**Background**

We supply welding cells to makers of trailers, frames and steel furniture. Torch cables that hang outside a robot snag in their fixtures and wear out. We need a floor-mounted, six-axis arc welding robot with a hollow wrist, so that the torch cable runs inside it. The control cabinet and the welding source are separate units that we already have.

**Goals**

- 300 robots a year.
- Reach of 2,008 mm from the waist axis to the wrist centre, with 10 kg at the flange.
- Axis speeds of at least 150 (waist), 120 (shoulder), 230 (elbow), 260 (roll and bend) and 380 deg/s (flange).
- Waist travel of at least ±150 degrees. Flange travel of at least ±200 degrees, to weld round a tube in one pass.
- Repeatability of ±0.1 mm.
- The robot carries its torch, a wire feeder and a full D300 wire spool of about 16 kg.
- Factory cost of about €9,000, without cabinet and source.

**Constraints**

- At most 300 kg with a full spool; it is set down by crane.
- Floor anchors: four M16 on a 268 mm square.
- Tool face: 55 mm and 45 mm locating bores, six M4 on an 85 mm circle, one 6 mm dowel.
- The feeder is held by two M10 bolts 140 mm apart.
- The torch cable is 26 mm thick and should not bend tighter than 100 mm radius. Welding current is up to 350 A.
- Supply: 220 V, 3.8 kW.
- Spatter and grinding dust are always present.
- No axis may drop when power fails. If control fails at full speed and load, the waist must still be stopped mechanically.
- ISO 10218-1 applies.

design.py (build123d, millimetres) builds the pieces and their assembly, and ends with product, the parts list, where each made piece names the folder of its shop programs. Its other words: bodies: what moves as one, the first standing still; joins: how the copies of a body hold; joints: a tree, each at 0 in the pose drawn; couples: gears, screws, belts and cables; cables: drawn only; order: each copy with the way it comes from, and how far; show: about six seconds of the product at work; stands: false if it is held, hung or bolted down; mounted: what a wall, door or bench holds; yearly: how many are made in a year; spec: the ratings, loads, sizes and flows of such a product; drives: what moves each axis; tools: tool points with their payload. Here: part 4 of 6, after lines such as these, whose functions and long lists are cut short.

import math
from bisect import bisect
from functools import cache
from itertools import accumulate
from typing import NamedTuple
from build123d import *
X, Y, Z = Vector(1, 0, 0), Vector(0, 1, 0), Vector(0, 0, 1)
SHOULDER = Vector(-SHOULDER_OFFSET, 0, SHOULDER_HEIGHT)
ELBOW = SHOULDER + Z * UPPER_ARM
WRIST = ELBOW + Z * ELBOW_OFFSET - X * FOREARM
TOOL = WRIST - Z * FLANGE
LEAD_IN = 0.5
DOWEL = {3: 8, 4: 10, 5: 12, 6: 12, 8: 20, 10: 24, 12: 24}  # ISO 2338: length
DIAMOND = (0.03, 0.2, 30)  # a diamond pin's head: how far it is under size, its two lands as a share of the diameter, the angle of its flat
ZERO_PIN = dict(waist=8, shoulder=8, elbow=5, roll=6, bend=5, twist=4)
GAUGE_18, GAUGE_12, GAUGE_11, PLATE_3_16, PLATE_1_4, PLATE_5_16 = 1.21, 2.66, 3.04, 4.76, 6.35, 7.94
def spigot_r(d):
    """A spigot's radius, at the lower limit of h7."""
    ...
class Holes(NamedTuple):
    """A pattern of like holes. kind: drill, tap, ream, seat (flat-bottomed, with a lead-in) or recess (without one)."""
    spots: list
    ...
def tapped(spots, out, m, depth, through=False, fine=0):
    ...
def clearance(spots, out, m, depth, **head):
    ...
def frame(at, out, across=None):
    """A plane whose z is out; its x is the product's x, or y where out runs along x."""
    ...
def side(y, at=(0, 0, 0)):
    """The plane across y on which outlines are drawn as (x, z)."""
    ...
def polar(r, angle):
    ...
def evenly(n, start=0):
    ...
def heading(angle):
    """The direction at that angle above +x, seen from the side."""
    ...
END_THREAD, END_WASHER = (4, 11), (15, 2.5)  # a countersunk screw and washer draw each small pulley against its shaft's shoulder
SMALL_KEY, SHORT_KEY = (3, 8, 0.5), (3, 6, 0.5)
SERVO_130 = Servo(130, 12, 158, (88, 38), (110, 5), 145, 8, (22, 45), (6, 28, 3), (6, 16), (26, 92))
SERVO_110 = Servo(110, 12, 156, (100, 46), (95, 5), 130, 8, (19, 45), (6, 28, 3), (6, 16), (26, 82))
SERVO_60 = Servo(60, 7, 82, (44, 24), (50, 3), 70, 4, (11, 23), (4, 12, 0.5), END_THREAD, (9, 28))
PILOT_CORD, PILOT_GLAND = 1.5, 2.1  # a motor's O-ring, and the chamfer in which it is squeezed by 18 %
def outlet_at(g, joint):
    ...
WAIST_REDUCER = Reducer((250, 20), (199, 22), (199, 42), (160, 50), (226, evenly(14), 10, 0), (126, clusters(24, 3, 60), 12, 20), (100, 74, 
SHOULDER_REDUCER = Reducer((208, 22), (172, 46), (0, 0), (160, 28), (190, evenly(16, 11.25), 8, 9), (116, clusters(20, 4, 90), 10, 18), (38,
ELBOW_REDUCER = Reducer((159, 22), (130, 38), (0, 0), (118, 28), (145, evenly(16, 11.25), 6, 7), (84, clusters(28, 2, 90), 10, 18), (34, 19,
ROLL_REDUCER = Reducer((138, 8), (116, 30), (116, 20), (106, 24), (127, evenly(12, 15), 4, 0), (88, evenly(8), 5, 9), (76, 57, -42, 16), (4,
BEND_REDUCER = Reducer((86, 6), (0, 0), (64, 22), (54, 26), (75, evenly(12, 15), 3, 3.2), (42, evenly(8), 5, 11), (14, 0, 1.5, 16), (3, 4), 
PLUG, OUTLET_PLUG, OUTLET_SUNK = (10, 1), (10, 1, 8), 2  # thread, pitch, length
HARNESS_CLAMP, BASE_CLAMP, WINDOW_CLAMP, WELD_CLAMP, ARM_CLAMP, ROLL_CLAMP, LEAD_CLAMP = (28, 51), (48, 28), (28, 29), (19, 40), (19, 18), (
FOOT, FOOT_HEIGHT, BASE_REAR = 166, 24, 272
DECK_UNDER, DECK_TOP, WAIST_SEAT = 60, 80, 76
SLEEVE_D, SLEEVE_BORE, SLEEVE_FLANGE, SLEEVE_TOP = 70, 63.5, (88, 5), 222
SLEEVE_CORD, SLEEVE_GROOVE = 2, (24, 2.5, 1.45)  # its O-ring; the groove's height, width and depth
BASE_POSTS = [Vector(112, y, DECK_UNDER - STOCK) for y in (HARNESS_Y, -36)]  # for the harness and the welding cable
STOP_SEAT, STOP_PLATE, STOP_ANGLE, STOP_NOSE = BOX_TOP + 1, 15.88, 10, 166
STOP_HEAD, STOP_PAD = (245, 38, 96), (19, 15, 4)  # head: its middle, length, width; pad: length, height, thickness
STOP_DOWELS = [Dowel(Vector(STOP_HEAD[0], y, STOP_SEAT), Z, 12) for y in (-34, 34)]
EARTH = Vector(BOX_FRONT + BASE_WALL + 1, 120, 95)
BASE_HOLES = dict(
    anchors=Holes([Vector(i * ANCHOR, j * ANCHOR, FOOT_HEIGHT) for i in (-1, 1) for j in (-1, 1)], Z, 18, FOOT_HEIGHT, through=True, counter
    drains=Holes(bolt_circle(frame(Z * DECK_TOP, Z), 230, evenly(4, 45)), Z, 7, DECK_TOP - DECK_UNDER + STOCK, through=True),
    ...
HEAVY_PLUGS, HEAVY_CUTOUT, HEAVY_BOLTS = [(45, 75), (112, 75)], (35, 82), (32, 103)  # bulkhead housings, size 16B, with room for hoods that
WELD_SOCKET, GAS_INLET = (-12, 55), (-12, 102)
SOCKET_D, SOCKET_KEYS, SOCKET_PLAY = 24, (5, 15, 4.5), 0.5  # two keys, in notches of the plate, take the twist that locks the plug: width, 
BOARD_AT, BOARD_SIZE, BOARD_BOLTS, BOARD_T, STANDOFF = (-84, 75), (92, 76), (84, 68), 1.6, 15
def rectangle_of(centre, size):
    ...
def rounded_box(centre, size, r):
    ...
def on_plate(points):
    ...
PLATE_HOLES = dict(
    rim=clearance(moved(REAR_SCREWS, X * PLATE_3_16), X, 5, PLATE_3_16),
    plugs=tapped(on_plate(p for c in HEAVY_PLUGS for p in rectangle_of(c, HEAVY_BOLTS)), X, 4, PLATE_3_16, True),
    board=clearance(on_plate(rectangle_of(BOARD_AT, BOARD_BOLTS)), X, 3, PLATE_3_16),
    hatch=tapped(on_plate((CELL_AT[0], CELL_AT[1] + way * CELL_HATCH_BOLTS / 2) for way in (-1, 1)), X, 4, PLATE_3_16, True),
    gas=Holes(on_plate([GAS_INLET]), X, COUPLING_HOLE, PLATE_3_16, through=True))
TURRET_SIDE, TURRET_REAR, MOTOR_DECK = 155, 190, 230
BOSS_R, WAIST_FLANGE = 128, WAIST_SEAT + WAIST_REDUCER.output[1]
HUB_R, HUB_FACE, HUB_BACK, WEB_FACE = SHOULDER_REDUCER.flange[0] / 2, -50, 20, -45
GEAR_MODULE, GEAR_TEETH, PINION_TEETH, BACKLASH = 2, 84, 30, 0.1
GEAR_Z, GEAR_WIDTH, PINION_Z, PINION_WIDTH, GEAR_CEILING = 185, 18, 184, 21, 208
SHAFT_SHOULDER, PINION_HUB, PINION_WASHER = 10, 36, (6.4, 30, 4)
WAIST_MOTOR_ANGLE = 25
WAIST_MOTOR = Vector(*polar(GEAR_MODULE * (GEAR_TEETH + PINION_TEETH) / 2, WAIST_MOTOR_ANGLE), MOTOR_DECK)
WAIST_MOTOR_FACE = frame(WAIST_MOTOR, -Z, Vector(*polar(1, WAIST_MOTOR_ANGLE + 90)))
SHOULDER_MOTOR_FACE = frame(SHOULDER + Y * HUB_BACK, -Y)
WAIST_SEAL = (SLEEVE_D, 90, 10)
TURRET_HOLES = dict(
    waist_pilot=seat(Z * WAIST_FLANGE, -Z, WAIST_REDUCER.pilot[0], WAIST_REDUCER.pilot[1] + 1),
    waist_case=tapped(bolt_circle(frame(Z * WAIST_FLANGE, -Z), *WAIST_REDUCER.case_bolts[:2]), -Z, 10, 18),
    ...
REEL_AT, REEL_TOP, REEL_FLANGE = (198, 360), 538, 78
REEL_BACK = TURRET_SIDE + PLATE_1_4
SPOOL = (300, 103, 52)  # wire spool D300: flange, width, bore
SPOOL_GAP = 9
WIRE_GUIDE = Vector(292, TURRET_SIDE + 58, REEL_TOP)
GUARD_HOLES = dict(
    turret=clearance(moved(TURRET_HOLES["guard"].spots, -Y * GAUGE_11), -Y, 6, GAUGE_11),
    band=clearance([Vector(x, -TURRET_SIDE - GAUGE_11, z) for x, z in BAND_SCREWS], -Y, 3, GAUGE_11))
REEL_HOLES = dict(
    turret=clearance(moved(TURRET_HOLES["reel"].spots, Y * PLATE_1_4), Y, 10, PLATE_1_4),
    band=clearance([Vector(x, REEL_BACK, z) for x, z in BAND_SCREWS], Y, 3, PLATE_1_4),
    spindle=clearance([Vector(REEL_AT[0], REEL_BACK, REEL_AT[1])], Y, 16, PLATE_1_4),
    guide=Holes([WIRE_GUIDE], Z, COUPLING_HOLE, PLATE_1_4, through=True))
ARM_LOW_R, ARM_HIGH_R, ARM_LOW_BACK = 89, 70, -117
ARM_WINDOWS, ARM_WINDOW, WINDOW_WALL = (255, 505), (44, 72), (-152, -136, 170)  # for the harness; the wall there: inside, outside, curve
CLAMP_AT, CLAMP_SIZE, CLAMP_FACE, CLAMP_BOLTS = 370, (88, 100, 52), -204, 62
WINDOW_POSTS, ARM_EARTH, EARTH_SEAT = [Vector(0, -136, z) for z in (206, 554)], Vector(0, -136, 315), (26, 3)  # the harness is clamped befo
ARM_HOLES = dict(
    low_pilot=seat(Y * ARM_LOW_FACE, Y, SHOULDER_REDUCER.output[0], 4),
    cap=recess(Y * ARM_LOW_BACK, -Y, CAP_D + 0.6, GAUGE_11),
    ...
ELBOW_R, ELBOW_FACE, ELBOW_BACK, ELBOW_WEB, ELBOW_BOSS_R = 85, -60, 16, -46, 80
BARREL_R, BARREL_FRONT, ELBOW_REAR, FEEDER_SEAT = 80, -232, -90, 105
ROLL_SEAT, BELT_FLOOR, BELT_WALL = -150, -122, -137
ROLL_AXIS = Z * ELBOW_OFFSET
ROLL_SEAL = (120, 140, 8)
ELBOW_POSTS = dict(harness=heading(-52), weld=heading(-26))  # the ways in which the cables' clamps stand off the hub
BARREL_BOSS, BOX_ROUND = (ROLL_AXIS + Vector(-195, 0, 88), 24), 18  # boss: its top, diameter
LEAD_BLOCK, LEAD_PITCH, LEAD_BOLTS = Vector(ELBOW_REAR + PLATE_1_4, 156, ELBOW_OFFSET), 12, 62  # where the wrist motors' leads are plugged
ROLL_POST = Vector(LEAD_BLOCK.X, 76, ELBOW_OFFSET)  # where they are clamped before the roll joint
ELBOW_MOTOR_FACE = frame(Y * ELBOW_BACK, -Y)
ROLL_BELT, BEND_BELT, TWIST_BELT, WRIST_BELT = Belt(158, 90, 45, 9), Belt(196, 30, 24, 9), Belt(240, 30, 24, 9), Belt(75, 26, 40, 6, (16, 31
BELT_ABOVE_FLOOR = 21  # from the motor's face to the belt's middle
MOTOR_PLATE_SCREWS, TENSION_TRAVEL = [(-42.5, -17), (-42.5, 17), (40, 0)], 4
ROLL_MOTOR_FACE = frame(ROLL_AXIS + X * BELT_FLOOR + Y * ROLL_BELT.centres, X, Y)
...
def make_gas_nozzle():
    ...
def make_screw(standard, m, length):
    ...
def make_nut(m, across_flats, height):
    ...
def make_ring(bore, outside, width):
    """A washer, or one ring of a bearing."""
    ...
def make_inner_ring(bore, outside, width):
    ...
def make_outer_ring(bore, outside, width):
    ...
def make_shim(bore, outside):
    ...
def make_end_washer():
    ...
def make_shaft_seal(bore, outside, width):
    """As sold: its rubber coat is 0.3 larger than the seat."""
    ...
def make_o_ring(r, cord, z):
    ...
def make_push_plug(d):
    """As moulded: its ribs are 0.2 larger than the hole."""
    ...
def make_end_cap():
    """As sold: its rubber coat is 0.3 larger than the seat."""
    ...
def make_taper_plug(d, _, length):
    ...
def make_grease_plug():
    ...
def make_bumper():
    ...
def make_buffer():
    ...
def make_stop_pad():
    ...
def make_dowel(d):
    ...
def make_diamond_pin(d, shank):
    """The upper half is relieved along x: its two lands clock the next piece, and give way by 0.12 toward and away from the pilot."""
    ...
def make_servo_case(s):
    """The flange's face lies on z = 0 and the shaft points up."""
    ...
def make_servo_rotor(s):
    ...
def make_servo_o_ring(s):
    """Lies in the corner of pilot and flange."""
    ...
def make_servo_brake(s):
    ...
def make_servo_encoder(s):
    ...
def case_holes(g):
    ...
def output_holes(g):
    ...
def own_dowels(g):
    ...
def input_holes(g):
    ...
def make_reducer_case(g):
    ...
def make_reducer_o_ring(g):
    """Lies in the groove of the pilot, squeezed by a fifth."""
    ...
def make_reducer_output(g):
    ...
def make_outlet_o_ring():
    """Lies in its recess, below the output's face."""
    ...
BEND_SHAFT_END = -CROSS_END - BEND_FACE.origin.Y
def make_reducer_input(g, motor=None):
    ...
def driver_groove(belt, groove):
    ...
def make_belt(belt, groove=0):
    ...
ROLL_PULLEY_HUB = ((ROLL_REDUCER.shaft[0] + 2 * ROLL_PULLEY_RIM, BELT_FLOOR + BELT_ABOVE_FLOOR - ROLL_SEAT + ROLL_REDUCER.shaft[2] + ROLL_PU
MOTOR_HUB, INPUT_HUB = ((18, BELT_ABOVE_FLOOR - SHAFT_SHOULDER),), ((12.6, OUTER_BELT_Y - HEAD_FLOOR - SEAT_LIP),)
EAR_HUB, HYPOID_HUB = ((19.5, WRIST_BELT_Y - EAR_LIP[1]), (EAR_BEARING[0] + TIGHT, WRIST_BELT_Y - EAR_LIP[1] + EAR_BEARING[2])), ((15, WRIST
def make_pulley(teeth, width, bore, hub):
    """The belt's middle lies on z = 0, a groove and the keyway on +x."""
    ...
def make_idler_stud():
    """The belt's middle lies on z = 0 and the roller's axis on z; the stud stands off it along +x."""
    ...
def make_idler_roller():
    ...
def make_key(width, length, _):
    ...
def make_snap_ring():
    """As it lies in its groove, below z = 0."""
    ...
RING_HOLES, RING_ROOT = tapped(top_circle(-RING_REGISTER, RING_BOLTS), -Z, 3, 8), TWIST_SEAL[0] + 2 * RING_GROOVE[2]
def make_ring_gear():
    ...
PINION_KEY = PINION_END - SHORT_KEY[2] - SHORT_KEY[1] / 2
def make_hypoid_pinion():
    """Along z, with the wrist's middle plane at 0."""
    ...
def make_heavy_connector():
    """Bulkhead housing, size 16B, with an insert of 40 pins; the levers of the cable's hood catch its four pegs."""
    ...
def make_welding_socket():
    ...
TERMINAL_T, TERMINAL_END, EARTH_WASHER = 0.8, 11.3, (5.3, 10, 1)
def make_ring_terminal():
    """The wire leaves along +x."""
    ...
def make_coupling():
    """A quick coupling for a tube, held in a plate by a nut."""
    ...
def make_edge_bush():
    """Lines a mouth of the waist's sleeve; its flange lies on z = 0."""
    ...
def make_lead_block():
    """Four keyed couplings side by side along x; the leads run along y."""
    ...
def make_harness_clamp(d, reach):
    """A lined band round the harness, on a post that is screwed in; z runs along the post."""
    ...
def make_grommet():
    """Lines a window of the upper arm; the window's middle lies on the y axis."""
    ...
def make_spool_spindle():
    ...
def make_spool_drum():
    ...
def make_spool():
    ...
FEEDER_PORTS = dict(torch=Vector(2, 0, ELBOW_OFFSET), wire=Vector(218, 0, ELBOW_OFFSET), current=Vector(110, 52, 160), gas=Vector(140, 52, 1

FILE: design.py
def make_wire_feeder():
    """A four-roll feeder with its flat motor, two pressure knobs and the torch socket, in the elbow's frame."""
    ((front, back), half, (bottom, top)), ((x, z), r, (near, far)) = FEEDER_BODY, FEEDER_MOTOR
    with BuildPart() as feeder:
        extrude(outline(rounded_box(*FEEDER_SOLE, 8), Plane.XY.offset(FEEDER_LEVEL)), FEEDER_FOOT)
        extrude(outline(rounded_box((97, 0), (110, 44), 4), Plane.XY.offset(FEEDER_LEVEL)), bottom - FEEDER_LEVEL + 1)
        add(slab([(front - 14, bottom + 34, 20), (front + 8, bottom, 10), (back, bottom, 6), (back, top, 8), (front - 14, top, 8)], side(half), 2 * half - 6, 4))
        add(slab([(86, bottom + 4, 24), (150, bottom + 4, 24), (178, 170, 20), (178, top - 3, 18), (72, top - 3, 18), (72, 170, 20)], side(10 - half), 12, 3))
        for at in (78, 138):
            add(rod(52, side(0, (at, 0, top - 20)), -16, 16))
        add(turned([(0, 0), (19, 0), (25, 6), (25, 24), (0, 24)], frame(FEEDER_PORTS["torch"], X)))
        add(rod(14, frame(FEEDER_PORTS["wire"], X), -22, 0))
        add(turned([(0, -near), (r - 8, -near), (r, -near - 8), (r, 8 - far), (r - 8, -far), (0, -far)], side(0, (x, 0, z))))
        add(rod(84, side(0, (x - 40, 0, z - 6)), -near - 14, -20))
        for at in FEEDER_KNOBS:
            add(turned([(0, top - 2), (4, top - 2), (4, top + 10), (12, top + 10), (12, top + 47), (11, top + 48), (0, top + 48)], Plane.XY.move(Pos(at, 0, 0))))
        for port, d in (("current", 26), ("gas", 12), ("control", 16)):
            add(rod(d, frame(FEEDER_PORTS[port], Y), -22, 0))
        drill(Holes([Vector(x, y, FEEDER_LEVEL + FEEDER_FOOT) for x, y in FEEDER_BOLTS], Z, FEEDER_BUSH[0] + 0.2, FEEDER_FOOT - 2, through=True))
    return feeder.part


def make_feeder_bush():
    sleeve, length, flange, thickness = FEEDER_BUSH
    return lathe_part([(5.1, -length), (sleeve / 2, -length), (sleeve / 2, 0), (flange / 2, 0), (flange / 2, thickness), (5.1, thickness)])


SENSOR_FLANGE, SPIGOT_END = 8, -SENSOR[1] - SENSOR_SPIGOT[1]
SENSOR_SLEEVE, SLEEVE_END = ((33, -24), (21, 1.5)), SPIGOT_END + CONE_SEAT - 0.5  # its cup's diameter and floor; its tube's diameter and wall


def make_collision_sensor():
    """The dead housing; its top lies on z = 0. A slot in the spigot clocks the neck."""
    (d, length), (pilot, high), ((cup, floor), (tube, _)), (thread, _, threaded) = SENSOR, SENSOR_PILOT, SENSOR_SLEEVE, HOLDER_THREAD
    r, shoulder, bore = spigot_r(SENSOR_SPIGOT[0]), 1 - length - BOOT[-1][1], NECK_D / 2 + 0.02
    outside = [(spigot_r(pilot) - LEAD_IN, high), (spigot_r(pilot), high - LEAD_IN), (spigot_r(pilot), 0), (d / 2 - 1, 0), (d / 2, -1), (d / 2, -length), (d / 2 - 3.5, -length), (d / 2 - 3.5, -length - 8), (22, -length - 8), (22, shoulder),
               (r, shoulder), (r, SPIGOT_END + threaded), (thread / 2, SPIGOT_END + threaded), (thread / 2, SPIGOT_END + 1), (thread / 2 - 1, SPIGOT_END)]
    inside = [(bore + LEAD_IN, SPIGOT_END), (bore, SPIGOT_END + LEAD_IN), (bore, SLEEVE_END), (tube / 2, SLEEVE_END), (tube / 2, floor), (cup / 2, floor), (cup / 2, high)]
    with BuildPart() as sensor:
        add(turned(outside + inside))
        skim(rounded_box((thread / 2, 0), (thread, NECK_KEY[0] + 0.02), 0), Plane.XY.offset(SPIGOT_END), NECK_KEY[1] + 1)
        drill(clearance(top_circle(-length - 8, SENSOR_BOLTS), -Z, 4, length + 8, counterbore=(8, length + 8 - SENSOR_FLANGE)), SENSOR_DOWEL.slip())
    return sensor.part


def make_sensor_sleeve():
    """Insulates the core from the housing."""
    ((cup, floor), (tube, wall)), top = SENSOR_SLEEVE, SENSOR_PILOT[1]
    return lathe_part([(cup / 2, top), (cup / 2, floor), (tube / 2, floor), (tube / 2, SLEEVE_END), (tube / 2 - wall, SLEEVE_END), (tube / 2 - wall, floor + wall), (cup / 2 - wall, floor + wall), (cup / 2 - wall, top)])


def make_sensor_core():
    """Leads current, gas and wire from the torch cable's socket to the neck's cone."""
    ((cup, floor), (tube, wall)), (socket, depth), (start, end, small), r = SENSOR_SLEEVE, CABLE_SOCKET, NECK_CONE, NECK_CONDUCTOR[0] / 2
    return lathe_part([(cup / 2 - wall, 0), (cup / 2 - wall, floor + wall), (tube / 2 - wall, floor + wall), (tube / 2 - wall, SPIGOT_END + CONE_SEAT), (r + LEAD_IN, SPIGOT_END + CONE_SEAT), (r + 0.05, SPIGOT_END + CONE_SEAT + 1),
                       (r + 0.05, SPIGOT_END + start), (r, SPIGOT_END + start), (small / 2, SPIGOT_END + end), (small / 2, -depth), (socket / 2, -depth), (socket / 2, 0)])


NECK_FRONT = Plane(NECK_END - Z * NECK_TOP, Y, NECK_WAY)


def neck_tube(outside, bore, top, beyond=0):
    """One of the neck's layers; the end of the sensor's spigot lies on z = 0."""
    end, bent = [(p.X, p.Z) for p in (NECK_FRONT.origin + NECK_WAY * along for along in (beyond, -NECK_RUNS[1]))]
    with BuildPart(mode=Mode.PRIVATE) as tube:
        with BuildLine(Plane.XZ):
            Line((0, top), (0, -NECK_RUNS[0]))
            RadiusArc((0, -NECK_RUNS[0]), bent, -NECK_R)
            Line(bent, end)
        with BuildSketch(Plane.XY.offset(top)):
            Circle(outside / 2)
            Circle(bore / 2, mode=Mode.SUBTRACT)
        sweep()
    return tube.part


def tube_of(outside, bore, low, high, plane=Plane.XY):
    return turned([(bore / 2, low), (outside / 2, low), (outside / 2, high), (bore / 2, high)], plane)


def make_torch_neck():
    """The dead outer tube, with the collar for the union nut, the key, and the thread for the nozzle's bush."""
    (collar, low, high), (width, length, reach), (thread, _, start, end) = NECK_COLLAR, NECK_KEY, NECK_THREAD
    with BuildPart() as neck:
        add(neck_tube(NECK_D, NECK_INSULATION, NECK_PILOT, end))
        add(tube_of(collar, NECK_D - 1, low, high))
        add(tube_of(thread, NECK_D - 1, start, end, NECK_FRONT))
        extrude(outline([(NECK_D / 2 - 0.5, -width / 2, 0), (reach, -width / 2, 0), (reach, width / 2, 0), (NECK_D / 2 - 0.5, width / 2, 0)], Plane.XY.offset(high)), length - high)
    return neck.part


def make_neck_insulation():
    with BuildPart() as insulation:
        add(neck_tube(NECK_INSULATION - 0.1, NECK_CONDUCTOR[0] + 0.1, CONE_SEAT - 1))
    return insulation.part


GAS_ROOT = NECK_CONDUCTOR[0] - 2 * GAS_GROOVE[2]


def make_neck_conductor():
    (d, bore), (start, end, small) = NECK_CONDUCTOR, NECK_CONE
    with BuildPart() as conductor:
        add(neck_tube(d, bore, start))
        add(turned([(bore / 2, start), (d / 2, start), (small / 2, end), (bore / 2, end)]))
        groove(GAS_ROOT, d + 1, *GAS_GROOVE[:2])
        cut(rod(TIP_THREAD[0], NECK_FRONT, -TIP_THREAD[2] - 2, 0))
    return conductor.part


LINER_END = 50  # in the gas diffuser


def make_wire_liner():
    """Takes the wire from the torch cable's liner, by a funnel, and leads it up to the contact tip."""
    (d, bore), top = WIRE_LINER, -SPIGOT_END - CABLE_SOCKET[1]
    with BuildPart() as liner:
        add(neck_tube(d, bore, top - 6, LINER_END))
        add(turned([(bore / 2, top - 6), (d / 2, top - 6), (d / 2, top), (d / 2 - 0.4, top)]))
    return liner.part


def make_boot():
    """As moulded: both cuffs are stretched by 6 % onto the sensor."""
    outside = [(r, -depth) for r, depth in BOOT]
    return lathe_part([*outside, (20.8, outside[-1][1]), (20.8, -45), (28, -44), (28, -31.5), (41.2, -17), (41.2, 0)])


def make_nozzle_bush():
    """Rigid, and threaded for the neck and for the nozzle, which stops on z = 0; z runs toward the tip."""
    (collar, length, thread, reach), (inside, _, _, shoulder), bore = NOZZLE_BUSH, NECK_THREAD, NECK_INSULATION / 2 + 0.05
    return lathe_part([(inside / 2, -length), (collar / 2 - 1, -length), (collar / 2, 1 - length), (collar / 2, 0), (thread / 2, 0), (thread / 2, reach - 1), (thread / 2 - 1, reach), (bore, reach), (bore, shoulder), (inside / 2, shoulder)])


def make_contact_tip():
    """Tip and gas diffuser; its shoulder lies on z = 0. Cones lead the liner in, and the wire on."""
    (thread, _, length), bore, socket = TIP_THREAD, NECK_CONDUCTOR[1] / 2, WIRE_LINER[0] / 2 + 0.05
    with BuildPart() as tip:
        add(turned([(bore, -length), (thread / 2, -length), (thread / 2, 0), (7, 0), (7, 36), (4, 52), (4, 84), (2.5, NOZZLE[1]), (0.7, NOZZLE[1]), (0.7, LINER_END + 4), (1.4, LINER_END), (socket, LINER_END), (socket, 36), (bore, 30)]))
        cut(*(rod(4, frame(Z * 25, way), -9, 9) for way in (X, Y)))
    return tip.part


# ================================================================ where the pieces stand
def at(origin, out=Z, across=None):
    return frame(origin, out, across).location


def spun(place, angle):
    return place * Rot(0, 0, angle)


ROLL = ELBOW + ROLL_AXIS
WAIST_UNIT = at(Z * WAIST_FLANGE, -Z)
SHOULDER_UNIT = at(SHOULDER + Y * HUB_FACE, -Y)
ELBOW_UNIT = at(ELBOW + Y * ELBOW_FACE, -Y, -X)
ROLL_UNIT = at(ROLL + X * ROLL_SEAT, -X)
BEND_UNIT = at(WRIST + BEND_FACE.origin, Y)
CENTRE_GEAR = Pos(0, 0, GEAR_Z)
GEAR_MESH = WAIST_MOTOR_ANGLE + 180 + (WAIST_MOTOR_ANGLE * GEAR_TEETH + 180) / PINION_TEETH
PINION = spun(Pos(WAIST_MOTOR.X, WAIST_MOTOR.Y, PINION_Z), GEAR_MESH)
MOTORS = {
    "Waist": WAIST_MOTOR_FACE.location,
    "Shoulder": SHOULDER_MOTOR_FACE.location,
    "Elbow": Pos(ELBOW) * ELBOW_MOTOR_FACE.location}
PLATES = {"Roll": Pos(ELBOW) * ROLL_MOTOR_FACE.location, "Bend": Pos(WRIST) * BEND_MOTOR_FACE.location, "Twist": Pos(WRIST) * TWIST_MOTOR_FACE.location}
MOTORS |= {name: spun(PLATES[name], angle) for name, angle in (("Roll", -90), ("Bend", 0), ("Twist", 180))}
BELTS = {  # the belt, its place, and the angle of a groove of its driven pulley
    "Roll": (ROLL_BELT, at(ROLL + X * (BELT_FLOOR + BELT_ABOVE_FLOOR), X, Y), 0),
    "Bend": (BEND_BELT, at(WRIST - Y * OUTER_BELT_Y, -Y, heading(BEND_MOTOR_ANGLE)), -BEND_MOTOR_ANGLE),
    "Twist": (TWIST_BELT, at(WRIST + Y * OUTER_BELT_Y, Y, heading(TWIST_MOTOR_ANGLE)), TWIST_MOTOR_ANGLE),
    "Wrist": (WRIST_BELT, at(WRIST + Y * WRIST_BELT_Y, Y, PINION_AT.normalized()), math.degrees(math.atan2(PINION_AT.Z, PINION_AT.X)))}
DRIVEN = {name: spun(place, groove) for name, (_, place, groove) in BELTS.items()}
DRIVER = {name: spun(place * Pos(belt.centres, 0, 0), driver_groove(belt, groove)) for name, (belt, place, groove) in BELTS.items()}
ROTORS = MOTORS | {"Waist": at(WAIST_MOTOR, -Z, Vector(*polar(1, GEAR_MESH)))} | {name: DRIVER[name] * Pos(0, 0, -BELT_ABOVE_FLOOR) for name in PLATES}
ROLL_HUB_AT = at(ROLL + X * (HUB_FRONT + HUB_LENGTH), -X)
REAR_TUBE_AT = spun(at(ROLL + X * HUB_FRONT, -X), -TUBE_TURN)
FRONT_TUBE_AT = REAR_TUBE_AT * Pos(0, 0, REAR_TUBE)
ROLL_SLEEVE_AT = at(ROLL + X * REAR_FACE, -X)
CAP_AT = at(SHOULDER + Y * (ARM_LOW_BACK + GAUGE_11), -Y)
CLAMP_PLACE = at(SHOULDER + Vector(0, CLAMP_FACE, CLAMP_AT), -Y)
CROSS_SEAT_AT = at(WRIST + Y * HEAD_FLOOR, Y)
REEL = at((REEL_AT[0], REEL_BACK, REEL_AT[1]), Y)
BOARD_PLACE = at((BASE_REAR - STANDOFF, *BOARD_AT), -X)
SENSOR_AT = Pos(TOOL - Z * INSULATOR[1])
HOLDER_AT = Pos(TOOL + Z * HOLDER_TOP)
NOZZLE_AT = Plane(TOOL + NECK_END, Y, NECK_WAY).location
NECK_AT = Pos(TOOL + Z * NECK_TOP)
HEAVY_PLACES = [at(p, X, Z) for p in on_plate(HEAVY_PLUGS)]
CROSS_SHAFT_AT, EAR_BEARING_AT = at(WRIST + Y * CROSS_START, Y), at(WRIST + Y * EAR_BEARING_Y, Y)
BEARING_PLACES = [at(WRIST + Y * (CROSS_BEARINGS + k * BEARING[2]), Y) for k in (0, 1)]
PINION_BEARING_AT = at(WRIST + PINION_AT + Y * HYPOID_PINION[2], Y)
PINION_RETAINER_AT, HYPOID_PINION_AT = PINION_BEARING_AT * Pos(0, 0, PINION_BEARING[2]), DRIVER["Wrist"] * Pos(0, 0, -WRIST_BELT_Y)
IDLER = at(WRIST + IDLER_AT, Y, WRIST_BELT_PLANE.x_dir)
EARTH_SEATS = [at(EARTH, X, -Z), at(SHOULDER + ARM_EARTH - Y * EARTH_SEAT[1], Y, -Z)]
EARTH_TERMINALS = [place * Pos(0, 0, EARTH_WASHER[2]) for place in EARTH_SEATS]
OUTLET_PORTS = [place * Pos(outlet_at(g, Plane.XY.offset(g.output[1]))) for g, place in ((WAIST_REDUCER, WAIST_UNIT), (SHOULDER_REDUCER, SHOULDER_UNIT), (ELBOW_REDUCER, ELBOW_UNIT))]
PAD_X = STOP_NOSE + 1 + STOP_PAD[0] / 2
STOP_PADS = [at((PAD_X, way * stop_flank(PAD_X), STOP_SEAT + STOP_PLATE / 2), Vector(polar(1, way * (STOP_ANGLE + 90))), Vector(polar(1, way * STOP_ANGLE))) for way in (-1, 1)]
ELBOW_CLAMPS = {name: at(ELBOW + out * ELBOW_R, out, Y.cross(out)) for name, out in ELBOW_POSTS.items()}
HARNESS_CLAMPS = [at(TURRET_HOLES["harness"].spots[0], X), ELBOW_CLAMPS["harness"]]
WELD_CLAMPS = [at(BASE_POSTS[1], -Z, Y), at(TURRET_HOLES["harness"].spots[1], X), ELBOW_CLAMPS["weld"]]
LEAD_CLAMPS = [at(WRIST + Vector(HEAD_POST[0], way * HUMP_ROOM, HEAD_POST[1]), -Y * way, Z) for way in (-1, 1)]
LEAD_BLOCK_AT, ROLL_CLAMP_AT = at(ELBOW + LEAD_BLOCK, X, Z), at(ELBOW + ROLL_POST, X, Z)
LINER_RINGS = [at(origin, X) for origin in (ROLL + X * (HUB_FRONT + RING_SEAT - LINER_RING), WRIST + X * (HEAD_REAR - TUBE_SPIGOT[1] - LINER_RING))]
FEEDER_UNDER = [at(ELBOW + Vector(x, y, FEEDER_SEAT), -Z) for x, y in FEEDER_BOLTS]
FEEDER_OVER = [Pos(ELBOW + Vector(x, y, FEEDER_LEVEL + FEEDER_FOOT + FEEDER_BUSH[3])) for x, y in FEEDER_BOLTS]
FEEDER_WASHER = (10.5, 20, 2)
SHAFT_ENDS = {body: pulleys[belt] * Pos(0, 0, pulley_half(BELTS[belt][0].width)) for body, pulleys, belt in (
    ("roll rotor", DRIVER, "Roll"), ("bend rotor", DRIVER, "Bend"), ("twist rotor", DRIVER, "Twist"), ("bend input", DRIVEN, "Bend"), ("cross shaft", DRIVEN, "Twist"), ("hypoid pinion", DRIVER, "Wrist"))}


def raised(places, by):
    return [place * Pos(0, 0, by) for place in places]


def heads(h, place=Location(), lift=0.0):
    """Where the heads of screws bear on a pattern of holes: in its counterbores, or lift above its face."""
    lift -= h.counterbore[1] if h.counterbore else 0
    return [place * at(p + h.out * lift, h.out) for p in h.spots]


def far_side(h, place):
    return [place * at(p - h.out * h.depth, -h.out) for p in h.spots]


def motor_heads(s, place):
    return [place * at(p, -Z) for p in top_circle(-s.flange, (s.pcd, evenly(4, 45)))]


CAP, SUNK, GRUB, BOLT = "ISO4762", "ISO10642", "ISO4026", "ISO4017"
# Socket screws are of class 12.9 with a zinc flake coat; all but the earth screws are set with thread locker.
SCREWS = {  # standard, thread, length, the body that carries them, places
    "Waist output screw": (CAP, 12, 35, "base", heads(BASE_HOLES["reducer"])),
    "Waist sleeve screw": (CAP, 4, 12, "base", heads(WAIST_SLEEVE_HOLES, Pos(Z * DECK_UNDER))),
    "Waist stop screw": (CAP, 10, 30, "base", heads(STOP_HOLES["screws"])),
    "Earth screw": (CAP, 5, 8, "base", raised(EARTH_TERMINALS[:1], TERMINAL_T)),

    "Connector plate screw": (CAP, 5, 12, "base", heads(PLATE_HOLES["rim"])),
    "Connector screw": (CAP, 4, 8, "base", heads(PLATE_HOLES["plugs"], lift=4)),
    "Battery hatch screw": (CAP, 4, 8, "base", heads(CELL_HATCH_HOLES)),
    "Standoff screw": (CAP, 3, 8, "base", heads(PLATE_HOLES["board"])),
    "Board screw": (CAP, 3, 6, "base", [BOARD_PLACE * Pos(x, y, BOARD_T) for x, y in rectangle_of((0, 0), BOARD_BOLTS)]),
    "Waist case screw": (CAP, 10, 35, "turret", heads(case_holes(WAIST_REDUCER), WAIST_UNIT)),
    "Centre gear screw": (CAP, 6, 40, "centre gear", heads(GEAR_HOLES, CENTRE_GEAR)),
    "Pinion screw": (CAP, 6, 20, "waist rotor", [PINION * at(-Z * PINION_WASHER[2], -Z)]),
    "Waist motor screw": (CAP, 8, 25, "turret", motor_heads(SERVO_130, MOTORS["Waist"])),
    "Shoulder case screw": (CAP, 8, 25, "turret", heads(case_holes(SHOULDER_REDUCER), SHOULDER_UNIT)),
    "Shoulder motor screw": (CAP, 8, 25, "turret", motor_heads(SERVO_130, MOTORS["Shoulder"])),
    "Guard screw": (CAP, 6, 12, "turret", heads(GUARD_HOLES["turret"])),
    "Near band screw": (CAP, 3, 6, "turret", heads(GUARD_HOLES["band"])),
    "Far band screw": (CAP, 3, 10, "turret", heads(REEL_HOLES["band"])),
    "Reel bracket screw": (CAP, 10, 20, "turret", heads(REEL_HOLES["turret"])),
    "Shoulder output screw": (CAP, 10, 35, "upper arm", heads(ARM_HOLES["shoulder"], Pos(SHOULDER))),
    "Arm earth screw": (CAP, 5, 12, "upper arm", raised(EARTH_TERMINALS[1:], TERMINAL_T)),
    "Cap screw": (SUNK, 4, 10, "upper arm", heads(CAP_HOLES, CAP_AT)),
    "Hose clamp screw": (CAP, 6, 20, "upper arm", heads(CLAMP_HOLES, CLAMP_PLACE)),
    "Elbow output screw": (CAP, 10, 40, "upper arm", heads(ARM_HOLES["elbow"], Pos(SHOULDER))),
    "Elbow case screw": (CAP, 6, 25, "elbow", heads(case_holes(ELBOW_REDUCER), ELBOW_UNIT)),
    "Elbow motor screw": (CAP, 8, 25, "elbow", motor_heads(SERVO_110, MOTORS["Elbow"])),
    "Roll case screw": (CAP, 4, 16, "elbow", heads(case_holes(ROLL_REDUCER), ROLL_UNIT)),
    "Roll pulley screw": (CAP, 3, 16, "roll input", [DRIVEN["Roll"] * Pos(p) for p in top_circle(pulley_half(ROLL_BELT.width) - 3.2, ROLL_PULLEY_BOLTS)]),
    "Blanking screw": (CAP, 6, 12, "elbow", heads(ELBOW_HOLES["tooling"], Pos(ELBOW))),
    "Rear plate screw": (CAP, 4, 16, "elbow", heads(REAR_PLATE_HOLES["rim"], Pos(ELBOW))),
    "Roll sleeve screw": (CAP, 4, 10, "elbow", heads(ROLL_SLEEVE_HOLES, ROLL_SLEEVE_AT)),
    "Feeder bracket screw": (SUNK, 6, 16, "elbow", heads(BRACKET_HOLES["elbow"], Pos(ELBOW))),
    "Lead block screw": (CAP, 4, 10, "elbow", heads(REAR_PLATE_HOLES["block"], Pos(ELBOW), 4)),
    "Feeder bolt": (BOLT, 10, 35, "elbow", raised(FEEDER_UNDER, FEEDER_WASHER[2])),
    "Roll hub screw": (CAP, 5, 16, "forearm", heads(HUB_HOLES["reducer"], ROLL_HUB_AT)),
    "Rear flange screw": (CAP, 6, 25, "forearm", far_side(tube_holes(REAR_TUBE, False)[0], REAR_TUBE_AT)),
    "Middle flange screw": (CAP, 6, 25, "forearm", far_side(tube_holes(FRONT_TUBE, True)[0], FRONT_TUBE_AT)),
    "Front flange screw": (CAP, 6, 25, "forearm", far_side(tube_holes(FRONT_TUBE, True)[1], FRONT_TUBE_AT)),
    "Liner set screw": (GRUB, 4, 8, "forearm", [place * at((0, -LINER_DROP - CABLE_LINER[0] / 2 - 8, LINER_RING / 2), -Y) for place in LINER_RINGS]),
    "Spatter guard screw": (CAP, 4, 8, "forearm", heads(SPATTER_HOLES, Pos(WRIST))),
    "Bend case screw": (CAP, 3, 8, "forearm", heads(case_holes(BEND_REDUCER), BEND_UNIT)),
    "Bearing seat screw": (SUNK, 4, 12, "forearm", heads(CROSS_SEAT_HOLES, CROSS_SEAT_AT)),
    "Near cover screw": (CAP, 4, 12, "forearm", heads(cover_holes(-1), Pos(WRIST - Y * HEAD_FACE))),
    "Far cover screw": (CAP, 4, 12, "forearm", heads(cover_holes(1), Pos(WRIST + Y * HEAD_FACE))),
    "Bend output screw": (CAP, 5, 30, "wrist", far_side(WRIST_HOLES["bend"], Pos(WRIST))),
    "Lid screw": (SUNK, 3, 8, "wrist", heads(LID_HOLES["rim"], Pos(WRIST))),
    "Belt hatch screw": (SUNK, 3, 8, "wrist", heads(HATCH_HOLES, Pos(WRIST))),
    "Gauge screw": (GRUB, 6, 8, "wrist", heads(WRIST_HOLES["gauge"], Pos(WRIST))),
    "Pinion retainer screw": (SUNK, 3, 8, "wrist", heads(PINION_RETAINER_HOLES["screws"], PINION_RETAINER_AT)),
    "Retainer screw": (SUNK, 4, 12, "wrist", heads(RETAINER_HOLES["screws"], Pos(WRIST))),
    "Ring gear screw": (CAP, 3, 25, "flange", heads(FLANGE_HOLES["ring"], Pos(TOOL))),
    "Insulator screw": (CAP, 4, 12, "flange", heads(INSULATOR_HOLES["flange"], Pos(TOOL))),
    "Sensor screw": (CAP, 4, 16, "flange", heads(INSULATOR_HOLES["sensor"], Pos(TOOL), SENSOR_FLANGE)),
    "Holder set screw": (GRUB, 6, 8, "flange", [HOLDER_AT * Plane(Z * z + way * (spigot_r(SENSOR_SPIGOT[0]) + 8), z_dir=way).location for way, z in HOLDER_SCREWS])}
for joint, body in (("Roll", "elbow"), ("Bend", "forearm"), ("Twist", "forearm")):
    SCREWS[f"{joint} motor screw"] = (CAP, 4, 12, body, motor_heads(SERVO_60, MOTORS[joint]))
    SCREWS[f"{joint} plate screw"] = (CAP, 4, 12, body, [PLATES[joint] * Pos(x, y, PLATE_3_16) for x, y in MOTOR_PLATE_SCREWS])
for body, place in SHAFT_ENDS.items():
    SCREWS[f"{body.capitalize()} screw"] = (SUNK, END_THREAD[0], 12, body, [place])

DOWELS = {  # diameter, the piece into which it is pressed, places
    "Stop dowel": (STOP_DOWELS[0].d, "Base-1", [pin.place for pin in STOP_DOWELS]),
    "Hub dowel": (TUBE_DOWEL, "Roll hub-1", [ROLL_HUB_AT * HUB_DOWEL.place]),
    "Tube dowel": (TUBE_DOWEL, "Rear tube-1", [REAR_TUBE_AT * tube_dowel(REAR_TUBE, Z).place]),
    "Head dowel": (TUBE_DOWEL, "Forearm head-1", [Pos(WRIST) * HEAD_DOWEL.place]),
    "Tool dowel": (TOOL_DOWEL[0], "Tool flange-1", [at(TOOL + DOWEL_AT + Z * (TOOL_FLANGE[1] + 0.5), -Z)]),
    "Sensor dowel": (SENSOR_DOWEL.d, "Insulator-1", [SENSOR_AT * SENSOR_DOWEL.place])}
for joint, g, place in (("Waist", WAIST_REDUCER, WAIST_UNIT), ("Shoulder", SHOULDER_REDUCER, SHOULDER_UNIT), ("Elbow", ELBOW_REDUCER, ELBOW_UNIT), ("Roll", ROLL_REDUCER, ROLL_UNIT), ("Bend", BEND_REDUCER, BEND_UNIT)):
    for part, pin in zip(("case", "output"), own_dowels(g)):
        link = {"Roll": "Roll hub-1", "Bend": "Wrist body-1"}[joint] if g.closed and part == "output" else None
        DOWELS[f"{joint} {part} dowel"] = (pin.d, link or f"{joint} reducer {part}-1", [place * pin.place])
# The pilot centres a reducer, and the pins that it carries only clock it: they are diamond pins, listed with their shanks' diameters
DIAMOND_PINS = {name: d for name, (d, piece, _) in DOWELS.items() if "reducer" in piece} | {"Roll output dowel": ROLL_PIN_SHANK}


def screws(name):
    standard, m, length, _, places = SCREWS[name]
    return [place * make_screw(standard, m, length) for place in places]


def dowels(name):
    d, _, places = DOWELS[name]
    return each(places, make_diamond_pin(d, DIAMOND_PINS[name]) if name in DIAMOND_PINS else make_dowel(d))


def each(places, piece):
    return [place * piece for place in places]


def motors(names, piece, places=MOTORS):
    return [places[name] * piece for name in names]


BIG, SMALL = ("Waist", "Shoulder"), ("Roll", "Bend", "Twist")

if __name__ == "__main__":
    assembly = Compound(children=[
        Location() * make_base(),  # Base-1
        Location() * make_connector_plate(),  # Connector plate-1
        Location() * make_battery_hatch(),  # Battery hatch-1
        *each(HEAVY_PLACES, make_heavy_connector()),  # Heavy connector
        at(on_plate([WELD_SOCKET])[0], X) * make_welding_socket(),  # Welding socket-1
        at((BASE_REAR, *WELD_SOCKET), -X) * make_nut(SOCKET_D, 32, 8),  # Welding socket nut-1
        at(on_plate([GAS_INLET])[0], X) * make_coupling(),  # Gas coupling-1
        *each([at((BASE_REAR, *GAS_INLET), -X), at(WIRE_GUIDE - Z * PLATE_1_4, -Z)], make_nut(12, 18, 6)),  # Coupling nut
        *each(EARTH_SEATS, make_ring(*EARTH_WASHER)),  # Toothed washer
        *each(EARTH_TERMINALS, make_ring_terminal()),  # Earth terminal
        *each(OUTLET_PORTS, make_outlet_o_ring()),  # Outlet O-ring
        *each(raised(heads(BASE_HOLES["outlet"]) + heads(ARM_HOLES["shoulder_outlet"], Pos(SHOULDER)) + heads(ARM_HOLES["elbow_outlet"], Pos(SHOULDER)), -OUTLET_SUNK), make_taper_plug(*OUTLET_PLUG)),  # Outlet plug
        at(BASE_POSTS[0], -Z, Y) * make_harness_clamp(*BASE_CLAMP),  # Base clamp-1
        *each(WELD_CLAMPS, make_harness_clamp(*WELD_CLAMP)),  # Weld clamp
        Location() * make_waist_stop(),  # Waist stop-1
        *each(STOP_PADS, make_stop_pad()),  # Stop pad
        *each([at((BASE_REAR, y, z), -X) for y, z in rectangle_of(BOARD_AT, BOARD_BOLTS)], make_nut(3, 5.5, STANDOFF)),  # Standoff
        BOARD_PLACE * make_battery_board(),  # Battery board-1
        Pos(Z * DECK_UNDER) * make_waist_sleeve(),  # Waist sleeve-1
        Pos(Z * DECK_UNDER) * make_o_ring((SLEEVE_ROOT + SLEEVE_CORD) / 2, SLEEVE_CORD, SLEEVE_GROOVE[0]),  # Sleeve O-ring-1
        *each([at(Z * (DECK_UNDER - SLEEVE_FLANGE[1]), -Z), Pos(Z * SLEEVE_TOP)], make_edge_bush()),  # Edge bush
        WAIST_UNIT * make_reducer_case(WAIST_REDUCER),  # Waist reducer case-1
        WAIST_UNIT * make_reducer_o_ring(WAIST_REDUCER),  # Waist reducer O-ring-1
        WAIST_UNIT * make_reducer_output(WAIST_REDUCER),  # Waist reducer output-1
        WAIST_UNIT * make_reducer_input(WAIST_REDUCER),  # Waist reducer input-1
        CENTRE_GEAR * make_centre_gear(),  # Centre gear-1
        PINION * make_waist_pinion(),  # Waist pinion-1
        PINION * Pos(0, 0, -PINION_WASHER[2]) * make_ring(*PINION_WASHER),  # Pinion washer-1
        Location() * make_turret(),  # Turret-1
        at(Z * (GEAR_CEILING + WAIST_SEAL[2]), -Z) * make_shaft_seal(*WAIST_SEAL),  # Waist seal-1
        *each(heads(TURRET_HOLES["waist_plugs"]) + heads(TURRET_HOLES["shoulder_plugs"]) + heads(ELBOW_HOLES["fill"], Pos(ELBOW)) + heads(ELBOW_HOLES["vent"], Pos(ELBOW)), make_grease_plug()),  # Grease plug
        *motors(BIG, make_servo_case(SERVO_130)),  # Servo 2 kW stator
        *motors(BIG, make_servo_rotor(SERVO_130), ROTORS),  # Servo 2 kW rotor
        *motors(BIG, make_servo_brake(SERVO_130)),  # Servo 2 kW brake
        *motors(BIG, make_servo_encoder(SERVO_130)),  # Servo 2 kW encoder
        *motors(BIG, make_servo_o_ring(SERVO_130)),  # Servo 2 kW O-ring
        *each(HARNESS_CLAMPS, make_harness_clamp(*HARNESS_CLAMP)),  # Harness clamp
        Location() * make_guard_plate(),  # Guard plate-1
        Location() * make_guard_band(),  # Guard band-1
        Location() * make_reel_bracket(),  # Reel bracket-1
        Pos(WIRE_GUIDE) * make_coupling(),  # Wire guide-1
        REEL * make_spool_spindle(),  # Spool hub spindle-1
        REEL * make_spool_drum(),  # Spool hub drum-1
        at((REEL_AT[0], TURRET_SIDE, REEL_AT[1]), -Y) * make_nut(16, 24, 14.8),  # Spindle nut-1
        REEL * Pos(0, 0, SPOOL_GAP) * make_spool(),  # Wire spool-1
        REEL * Pos(0, 0, SPOOL_GAP + SPOOL[1]) * make_nut(50, 72, 12),  # Spool nut-1
        SHOULDER_UNIT * make_reducer_case(SHOULDER_REDUCER),  # Shoulder reducer case-1
        SHOULDER_UNIT * make_reducer_o_ring(SHOULDER_REDUCER),  # Shoulder reducer O-ring-1
        SHOULDER_UNIT * make_reducer_output(SHOULDER_REDUCER),  # Shoulder reducer output-1
        SHOULDER_UNIT * make_reducer_input(SHOULDER_REDUCER, SERVO_130),  # Shoulder reducer input-1
        Pos(SHOULDER) * make_upper_arm(),  # Upper arm-1
        CAP_AT * make_shoulder_cap(),  # Shoulder cap-1
        CLAMP_PLACE * make_hose_clamp(),  # Hose clamp-1
        *each([Pos(SHOULDER + Z * z) for z in ARM_WINDOWS], make_grommet()),  # Grommet
        *each(heads(ARM_HOLES["front_buffer"], Pos(SHOULDER)) + heads(ARM_HOLES["rear_buffer"], Pos(SHOULDER)), make_buffer()),  # Buffer
        *each(heads(ARM_HOLES["posts"], Pos(SHOULDER)), make_harness_clamp(*ARM_CLAMP)),  # Arm clamp
        *each(heads(ARM_HOLES["window_posts"], Pos(SHOULDER)), make_harness_clamp(*WINDOW_CLAMP)),  # Window clamp
        ELBOW_UNIT * make_reducer_case(ELBOW_REDUCER),  # Elbow reducer case-1
        ELBOW_UNIT * make_reducer_o_ring(ELBOW_REDUCER),  # Elbow reducer O-ring-1
        ELBOW_UNIT * make_reducer_output(ELBOW_REDUCER),  # Elbow reducer output-1
        spun(ELBOW_UNIT, 180) * make_reducer_input(ELBOW_REDUCER, SERVO_110),  # Elbow reducer input-1
        Pos(ELBOW) * make_elbow_housing(),  # Elbow housing-1
        *each(heads(ELBOW_HOLES["bumpers"], Pos(ELBOW)), make_bumper()),  # Bumper
        Pos(ELBOW + BARREL_BOSS[0]) * make_push_plug(ZERO_PIN["roll"]),  # Zero plug-1
        MOTORS["Elbow"] * make_servo_case(SERVO_110),  # Servo 1.5 kW stator-1
        MOTORS["Elbow"] * make_servo_rotor(SERVO_110),  # Servo 1.5 kW rotor-1
        MOTORS["Elbow"] * make_servo_brake(SERVO_110),  # Servo 1.5 kW brake-1
        MOTORS["Elbow"] * make_servo_encoder(SERVO_110),  # Servo 1.5 kW encoder-1
        MOTORS["Elbow"] * make_servo_o_ring(SERVO_110),  # Servo 1.5 kW O-ring-1
        ROLL_UNIT * make_reducer_case(ROLL_REDUCER),  # Roll reducer case-1
        ROLL_UNIT * make_reducer_o_ring(ROLL_REDUCER),  # Roll reducer O-ring-1
        ROLL_UNIT * make_reducer_output(ROLL_REDUCER),  # Roll reducer output-1
        ROLL_UNIT * make_reducer_input(ROLL_REDUCER),  # Roll reducer input-1
        at(ROLL + X * BARREL_FRONT, X) * make_shaft_seal(*ROLL_SEAL),  # Roll seal-1
        *motors(SMALL, make_servo_case(SERVO_60)),  # Servo 200 W stator
        *motors(SMALL, make_servo_rotor(SERVO_60), ROTORS),  # Servo 200 W rotor
        *motors(SMALL, make_servo_brake(SERVO_60)),  # Servo 200 W brake
        *motors(SMALL, make_servo_encoder(SERVO_60)),  # Servo 200 W encoder
        *motors(SMALL, make_motor_plate(), PLATES),  # Motor plate
        DRIVEN["Roll"] * make_pulley(ROLL_BELT.driven, ROLL_BELT.width, ROLL_REDUCER.shaft[1], ROLL_PULLEY_HUB),  # Pulley 90-1
        DRIVER["Roll"] * make_pulley(ROLL_BELT.driver, ROLL_BELT.width, SERVO_60.shaft[0], MOTOR_HUB),  # Pulley 45-1
        *motors(SMALL[1:], make_pulley(BEND_BELT.driven, BEND_BELT.width, BEARING[0], INPUT_HUB), DRIVEN),  # Pulley 30
        *motors(SMALL[1:], make_pulley(BEND_BELT.driver, BEND_BELT.width, SERVO_60.shaft[0], MOTOR_HUB), DRIVER),  # Pulley 24
        DRIVEN["Wrist"] * make_pulley(WRIST_BELT.driven, WRIST_BELT.width, BEARING[0], EAR_HUB),  # Pulley 26-1
        DRIVER["Wrist"] * make_pulley(WRIST_BELT.driver, WRIST_BELT.width, BEARING[0], HYPOID_HUB),  # Pulley 40-1
        *each(raised(SHAFT_ENDS.values(), -END_WASHER[1]), make_end_washer()),  # End washer
        IDLER * make_idler_stud(),  # Idler stud-1
        IDLER * Pos(0, 0, -3.5) * make_idler_roller(),  # Idler roller-1
        at(WRIST + IDLER_STUD + Y * (WRIST_GAP - WRIST_BELT_Y), -Y) * make_nut(6, 10, 5.2),  # Idler nut-1
        BELTS["Roll"][1] * make_belt(*BELTS["Roll"][::2]),  # Roll belt-1
        BELTS["Bend"][1] * make_belt(*BELTS["Bend"][::2]),  # Bend belt-1
        BELTS["Twist"][1] * make_belt(*BELTS["Twist"][::2]),  # Twist belt-1
        BELTS["Wrist"][1] * make_belt(*BELTS["Wrist"][::2]),  # Wrist belt-1
        Pos(ELBOW) * make_rear_plate(),  # Rear plate-1
        ROLL_SLEEVE_AT * make_roll_sleeve(),  # Roll sleeve-1
        LEAD_BLOCK_AT * make_lead_block(),  # Lead block-1
        ROLL_CLAMP_AT * make_harness_clamp(*ROLL_CLAMP),  # Roll clamp-1
        Pos(ELBOW) * make_feeder_bracket(),  # Feeder bracket-1
        Pos(ELBOW) * make_feeder_insulator(),  # Feeder insulator-1
        Pos(ELBOW) * make_wire_feeder(),  # Wire feeder-1
        *each(raised(FEEDER_OVER, -FEEDER_BUSH[3]), make_feeder_bush()),  # Feeder bush
        *each(FEEDER_UNDER + FEEDER_OVER, make_ring(*FEEDER_WASHER)),  # Feeder washer
        *each(raised(FEEDER_OVER, FEEDER_WASHER[2]), make_nut(10, 16, 8.4)),  # Feeder nut
        ROLL_HUB_AT * make_roll_hub(),  # Roll hub-1

        REAR_TUBE_AT * make_rear_tube(),  # Rear tube-1
        FRONT_TUBE_AT * make_front_tube(),  # Front tube-1
        Pos(WRIST) * make_forearm_head(),  # Forearm head-1
        Pos(WRIST - Z * LINER_DROP) * make_cable_liner(),  # Cable liner-1
        *each(LINER_RINGS, make_liner_ring()),  # Liner ring
        Pos(WRIST) * make_spatter_guard(),  # Spatter guard-1
        *each(LEAD_CLAMPS, make_harness_clamp(*LEAD_CLAMP)),  # Lead clamp
        Pos(WRIST - Y * HEAD_FACE) * make_near_cover(),  # Near cover-1
        Pos(WRIST + Y * HEAD_FACE) * make_far_cover(),  # Far cover-1
        BEND_UNIT * make_reducer_case(BEND_REDUCER),  # Bend reducer case-1
        BEND_UNIT * make_reducer_output(BEND_REDUCER),  # Bend reducer output-1
        BEND_UNIT * make_reducer_input(BEND_REDUCER),  # Bend reducer input-1
        CROSS_SEAT_AT * make_bearing_seat(),  # Bearing seat-1
        CROSS_SHAFT_AT * make_cross_shaft(),  # Cross shaft-1
        *each([CROSS_SHAFT_AT * Pos(0, 0, middle) for middle in CROSS_KEYS], make_key(*SMALL_KEY)),  # Cross shaft key
        *each(BEARING_PLACES, make_inner_ring(*BEARING)),  # Bearing inner ring
        *each(BEARING_PLACES, make_outer_ring(*BEARING)),  # Bearing outer ring
        EAR_BEARING_AT * make_inner_ring(*EAR_BEARING),  # Ear bearing inner ring-1
        EAR_BEARING_AT * make_outer_ring(*EAR_BEARING),  # Ear bearing outer ring-1
        EAR_BEARING_AT * make_snap_ring(),  # Snap ring-1
        at(WRIST + Y * WRIST_GAP, Y) * make_end_cap(),  # End cap-1
        *each(heads(WRIST_HOLES["access"], Pos(WRIST)), make_push_plug(ACCESS)),  # Access plug
        *each(heads(HEAD_HOLES["near_tooling"], Pos(WRIST)) + heads(HEAD_HOLES["far_tooling"], Pos(WRIST)), make_push_plug(ACCESS)),  # Tooling plug
        *each([at(WRIST + mouth - out * TAPER_SUNK, out) for mouth, out, _ in GREASE_WAYS.values()], make_taper_plug(*TAPER_PLUG)),  # Taper plug
        Pos(WRIST) * make_wrist_body(),  # Wrist body-1
        Pos(WRIST) * make_wrist_lid(),  # Wrist lid-1
        Pos(WRIST) * make_belt_hatch(),  # Belt hatch-1
        HYPOID_PINION_AT * make_hypoid_pinion(),  # Hypoid pinion-1
        HYPOID_PINION_AT * Pos(0, 0, PINION_KEY) * make_key(*SHORT_KEY),  # Pinion key-1
        PINION_BEARING_AT * make_inner_ring(*PINION_BEARING),  # Pinion bearing inner ring-1
        PINION_BEARING_AT * make_outer_ring(*PINION_BEARING),  # Pinion bearing outer ring-1
        PINION_BEARING_AT * Pos(0, 0, -SHIM) * make_shim(*PINION_SHIM),  # Pinion shim-1
        PINION_BEARING_AT * Pos(0, 0, -SHIM) * make_shim(*MESH_SHIM),  # Mesh shim-1
        PINION_RETAINER_AT * make_pinion_retainer(),  # Pinion retainer-1
        Pos(TOOL + Z * RING_Z) * make_shim(*RING_SHIM),  # Ring gear shim-1
        Pos(TOOL + Z * (RING_Z + SHIM)) * make_ring_gear(),  # Hypoid ring gear-1
        Pos(TOOL + Z * (RING_Z + SHIM)) * make_o_ring((RING_ROOT - TWIST_CORD) / 2, TWIST_CORD, RING_GROOVE[0]),  # Ring gear O-ring-1
        at(WRIST - Z * 44, -Z) * make_shaft_seal(*TWIST_SEAL),  # Twist seal-1
        Pos(TOOL + Z * BEARING_Z) * make_ring(TWIST_BEARING[0], 77.9, TWIST_BEARING[2]),  # Twist bearing inner ring-1
        Pos(TOOL + Z * BEARING_Z) * make_ring(78.3, *TWIST_BEARING[1:]),  # Twist bearing outer ring-1
        Pos(WRIST) * make_bearing_retainer(),  # Bearing retainer-1
        Pos(WRIST + Z * WRIST_BOTTOM) * make_o_ring(RETAINER_GROOVE[0] / 2, TWIST_CORD, (RETAINER_GROOVE[2] - TWIST_NIP) / 2),  # Retainer O-ring-1
        Pos(WRIST + Z * RETAINER_FACE) * make_shaft_seal(*FLANGE_SEAL),  # Flange seal-1
        Pos(TOOL) * make_tool_flange(),  # Tool flange-1
        Pos(TOOL) * make_insulator(),  # Insulator-1
        SENSOR_AT * make_collision_sensor(),  # Collision sensor-1
        SENSOR_AT * make_sensor_sleeve(),  # Sensor sleeve-1
        SENSOR_AT * make_sensor_core(),  # Sensor core-1
        SENSOR_AT * Pos(0, 0, -SENSOR[1]) * make_boot(),  # Sensor boot-1
        HOLDER_AT * make_torch_holder(),  # Torch holder-1
        NECK_AT * make_o_ring((GAS_ROOT + GAS_CORD) / 2, GAS_CORD, GAS_GROOVE[0]),  # Neck O-ring-1
        NECK_AT * make_torch_neck(),  # Torch neck-1
        NECK_AT * make_neck_insulation(),  # Neck insulation-1
        NECK_AT * make_neck_conductor(),  # Neck conductor-1
        NECK_AT * make_wire_liner(),  # Wire liner-1
        NOZZLE_AT * make_nozzle_bush(),  # Nozzle bush-1
        NOZZLE_AT * make_contact_tip(),  # Contact tip-1
        NOZZLE_AT * make_gas_nozzle(),  # Gas nozzle-1
        *screws("Waist output screw"),  # Waist output screw
        *screws("Waist sleeve screw"),  # Waist sleeve screw
        *screws("Waist stop screw"),  # Waist stop screw
        *screws("Earth screw"),  # Earth screw
        *screws("Connector plate screw"),  # Connector plate screw
        *screws("Connector screw"),  # Connector screw
        *screws("Battery hatch screw"),  # Battery hatch screw
        *screws("Standoff screw"),  # Standoff screw
        *screws("Board screw"),  # Board screw
        *screws("Waist case screw"),  # Waist case screw
        *screws("Centre gear screw"),  # Centre gear screw
        *screws("Pinion screw"),  # Pinion screw
        *screws("Waist motor screw"),  # Waist motor screw
        *screws("Shoulder case screw"),  # Shoulder case screw
        *screws("Shoulder motor screw"),  # Shoulder motor screw
        *screws("Guard screw"),  # Guard screw
        *screws("Near band screw"),  # Near band screw
        *screws("Far band screw"),  # Far band screw
        *screws("Reel bracket screw"),  # Reel bracket screw
        *screws("Shoulder output screw"),  # Shoulder output screw
        *screws("Arm earth screw"),  # Arm earth screw
        *screws("Cap screw"),  # Cap screw
        *screws("Hose clamp screw"),  # Hose clamp screw
        *screws("Elbow output screw"),  # Elbow output screw
        *screws("Elbow case screw"),  # Elbow case screw
        *screws("Elbow motor screw"),  # Elbow motor screw
        *screws("Roll case screw"),  # Roll case screw
        *screws("Roll pulley screw"),  # Roll pulley screw
        *screws("Blanking screw"),  # Blanking screw
        *screws("Rear plate screw"),  # Rear plate screw
        *screws("Roll sleeve screw"),  # Roll sleeve screw
        *screws("Feeder bracket screw"),  # Feeder bracket screw
        *screws("Lead block screw"),  # Lead block screw
        *screws("Feeder bolt"),  # Feeder bolt
        *screws("Roll hub screw"),  # Roll hub screw
        *screws("Rear flange screw"),  # Rear flange screw
        *screws("Middle flange screw"),  # Middle flange screw
        *screws("Front flange screw"),  # Front flange screw
        *screws("Liner set screw"),  # Liner set screw
        *screws("Spatter guard screw"),  # Spatter guard screw
        *screws("Bend case screw"),  # Bend case screw
        *screws("Bearing seat screw"),  # Bearing seat screw
        *screws("Near cover screw"),  # Near cover screw
        *screws("Far cover screw"),  # Far cover screw
        *screws("Bend output screw"),  # Bend output screw
        *screws("Lid screw"),  # Lid screw
        *screws("Belt hatch screw"),  # Belt hatch screw
        *screws("Gauge screw"),  # Gauge screw
        *screws("Pinion retainer screw"),  # Pinion retainer screw
        *screws("Retainer screw"),  # Retainer screw
        *screws("Ring gear screw"),  # Ring gear screw
        *screws("Insulator screw"),  # Insulator screw
        *screws("Sensor screw"),  # Sensor screw
        *screws("Holder set screw"),  # Holder set screw
        *screws("Roll motor screw"),  # Roll motor screw
        *screws("Roll plate screw"),  # Roll plate screw
        *screws("Bend motor screw"),  # Bend motor screw
        *screws("Bend plate screw"),  # Bend plate screw
        *screws("Twist motor screw"),  # Twist motor screw
        *screws("Twist plate screw"),  # Twist plate screw
        *screws("Roll rotor screw"),  # Roll rotor screw
        *screws("Bend rotor screw"),  # Bend rotor screw
        *screws("Twist rotor screw"),  # Twist rotor screw
        *screws("Bend input screw"),  # Bend input screw
        *screws("Cross shaft screw"),  # Cross shaft screw
        *screws("Hypoid pinion screw"),  # Hypoid pinion screw
        *dowels("Stop dowel"),  # Stop dowel
        *dowels("Hub dowel"),  # Hub dowel
        *dowels("Tube dowel"),  # Tube dowel
        *dowels("Head dowel"),  # Head dowel
        *dowels("Tool dowel"),  # Tool dowel
        *dowels("Sensor dowel"),  # Sensor dowel
        *dowels("Waist case dowel"),  # Waist case dowel
        *dowels("Waist output dowel"),  # Waist output dowel
        *dowels("Shoulder case dowel"),  # Shoulder case dowel
        *dowels("Shoulder output dowel"),  # Shoulder output dowel
        *dowels("Elbow case dowel"),  # Elbow case dowel
        *dowels("Elbow output dowel"),  # Elbow output dowel
        *dowels("Roll case dowel"),  # Roll case dowel
        *dowels("Roll output dowel"),  # Roll output dowel
        *dowels("Bend case dowel"),  # Bend case dowel
        *dowels("Bend output dowel"),  # Bend output dowel
    ])

# ================================================================ the product
WHITE, DARK, BRIGHT, STEEL = "#dcdcdc paint", "#555557 paint", "chrome", "blackened steel"
IRON, CAST_ALLOY, SHEET, BAR_ALLOY, GEAR_STEEL = "cast iron", "aluminium A356", "mild steel S235", "aluminium 6061-T6", "case-hardening steel 16MnCr5"


def threads(*patterns, male=False):
    return [{"male": male, "d": h.d, "pitch": h.pitch, "from": list(p), "to": list(p - h.out * h.depth)} for h in patterns for p in h.spots]


def stud(d, pitch, start, end):
    return [{"male": True, "d": d, "pitch": pitch, "from": [0, 0, start], "to": [0, 0, end]}]


def nut_thread(d, pitch, start, end):
    return [stud(d, pitch, start, end)[0] | {"male": False}]


def end_thread(thread, end, way=1):
    return threads(tapped([Z * end], Z * way, *thread))


def made(name, material, finish, **more):
    return {name: {"folder": name.lower().replace(" ", "_"), "material": material, "finish": finish, **more}}


def bought(name, what, material, finish, grams, **more):
    return {name: {"bought": what, "material": material, "finish": finish, "grams": grams, **more}}


def o_ring(name, bore, cord, compound="NBR"):
    return {f"{name} O-ring": {"bought": f"O-ring {bore} x {cord} {compound}", "material": f"rubber {compound}", "finish": "black rubber"}}


def reducer(joint, what, g, grams):
    (case, output, shaft), what = grams, "{}, {} N m rated and {} N m to start and stop".format(what, *g.torque)
    pieces = bought(f"{joint} reducer case", what, "steel", DARK, case) | bought(f"{joint} reducer output", what, "steel", STEEL, output, threads=threads(output_holes(g)))
    inside = threads(input_holes(g)) if g in (WAIST_REDUCER, ROLL_REDUCER) else end_thread(END_THREAD, BEND_SHAFT_END, -1) if g is BEND_REDUCER else []
    pieces |= bought(f"{joint} reducer input", what, "steel", "steel", shaft, **({"threads": inside} if inside else {}))
    return pieces | (o_ring(f"{joint} reducer", g.pilot[0] - 4, 2.5) if g.pilot[0] else {})


def servo(size, what, brake, s, grams):
    what = f"AC servo motor {what}, with shaft seal, 24 V brake of {brake} N m and absolute encoder"
    return (bought(f"Servo {size} stator", what, "steel", DARK, grams[0]) | bought(f"Servo {size} rotor", what, "steel", "steel", grams[1], threads=end_thread(s.end, s.shaft[1]))
            | bought(f"Servo {size} brake", what, "steel", STEEL, grams[2]) | bought(f"Servo {size} encoder", what, "aluminium", "black plastic", grams[3])
            | (o_ring(f"Servo {size}", s.pilot[0], PILOT_CORD) if s.large else {}))


def pulley(teeth, width, bore, grams, material="aluminium"):
    mount = "keyway" if bore < 20 else f"a register {ROLL_REDUCER.shaft[0]} H7"
    return bought(f"Pulley {teeth}", f"timing pulley HTD 3M, {teeth} teeth, {width} wide, bore {bore} with {mount}", material, material, grams)


def clamp(name, size, grams):
    return bought(f"{name} clamp", "rubber-lined cable clamp {} on a post of {} with M6 stud".format(*size), "steel", "zinc steel", grams, threads=stud(6, 1, 0, -9))


def push_plug(name, d, finish):
    return bought(f"{name} plug", f"ribbed plug for a {d} hole", "TPE", finish, 0.3)


def shim(name, size, grams):
    return bought(f"{name} shim", "shim ring {} x {}, in steps of 0.02".format(*size), "steel", "steel", grams)


def taper_plug(name, size, grams):
    return bought(f"{name} plug", "taper screw plug DIN 906 M{}x{}".format(*size), "steel", "zinc steel", grams, threads=stud(*size[:2], 0, -size[2]))


def diamond_pin(d, shank):
    return {"bought": f"diamond locating pin {d} x {DOWEL[d]}, hardened, shank {shank} m6, head {d - DIAMOND[0]:g}", "material": "steel", "finish": "steel"}


def seal(name, size):
    return {name: {"bought": "radial shaft seal {} x {} x {} NBR".format(*size), "material": "rubber NBR", "finish": "black rubber"}}


PAINTED_OVER = {"Cap screw": WHITE, "Hose clamp screw": WHITE, "Guard screw": DARK, "Near band screw": DARK, "Spatter guard screw": STEEL}
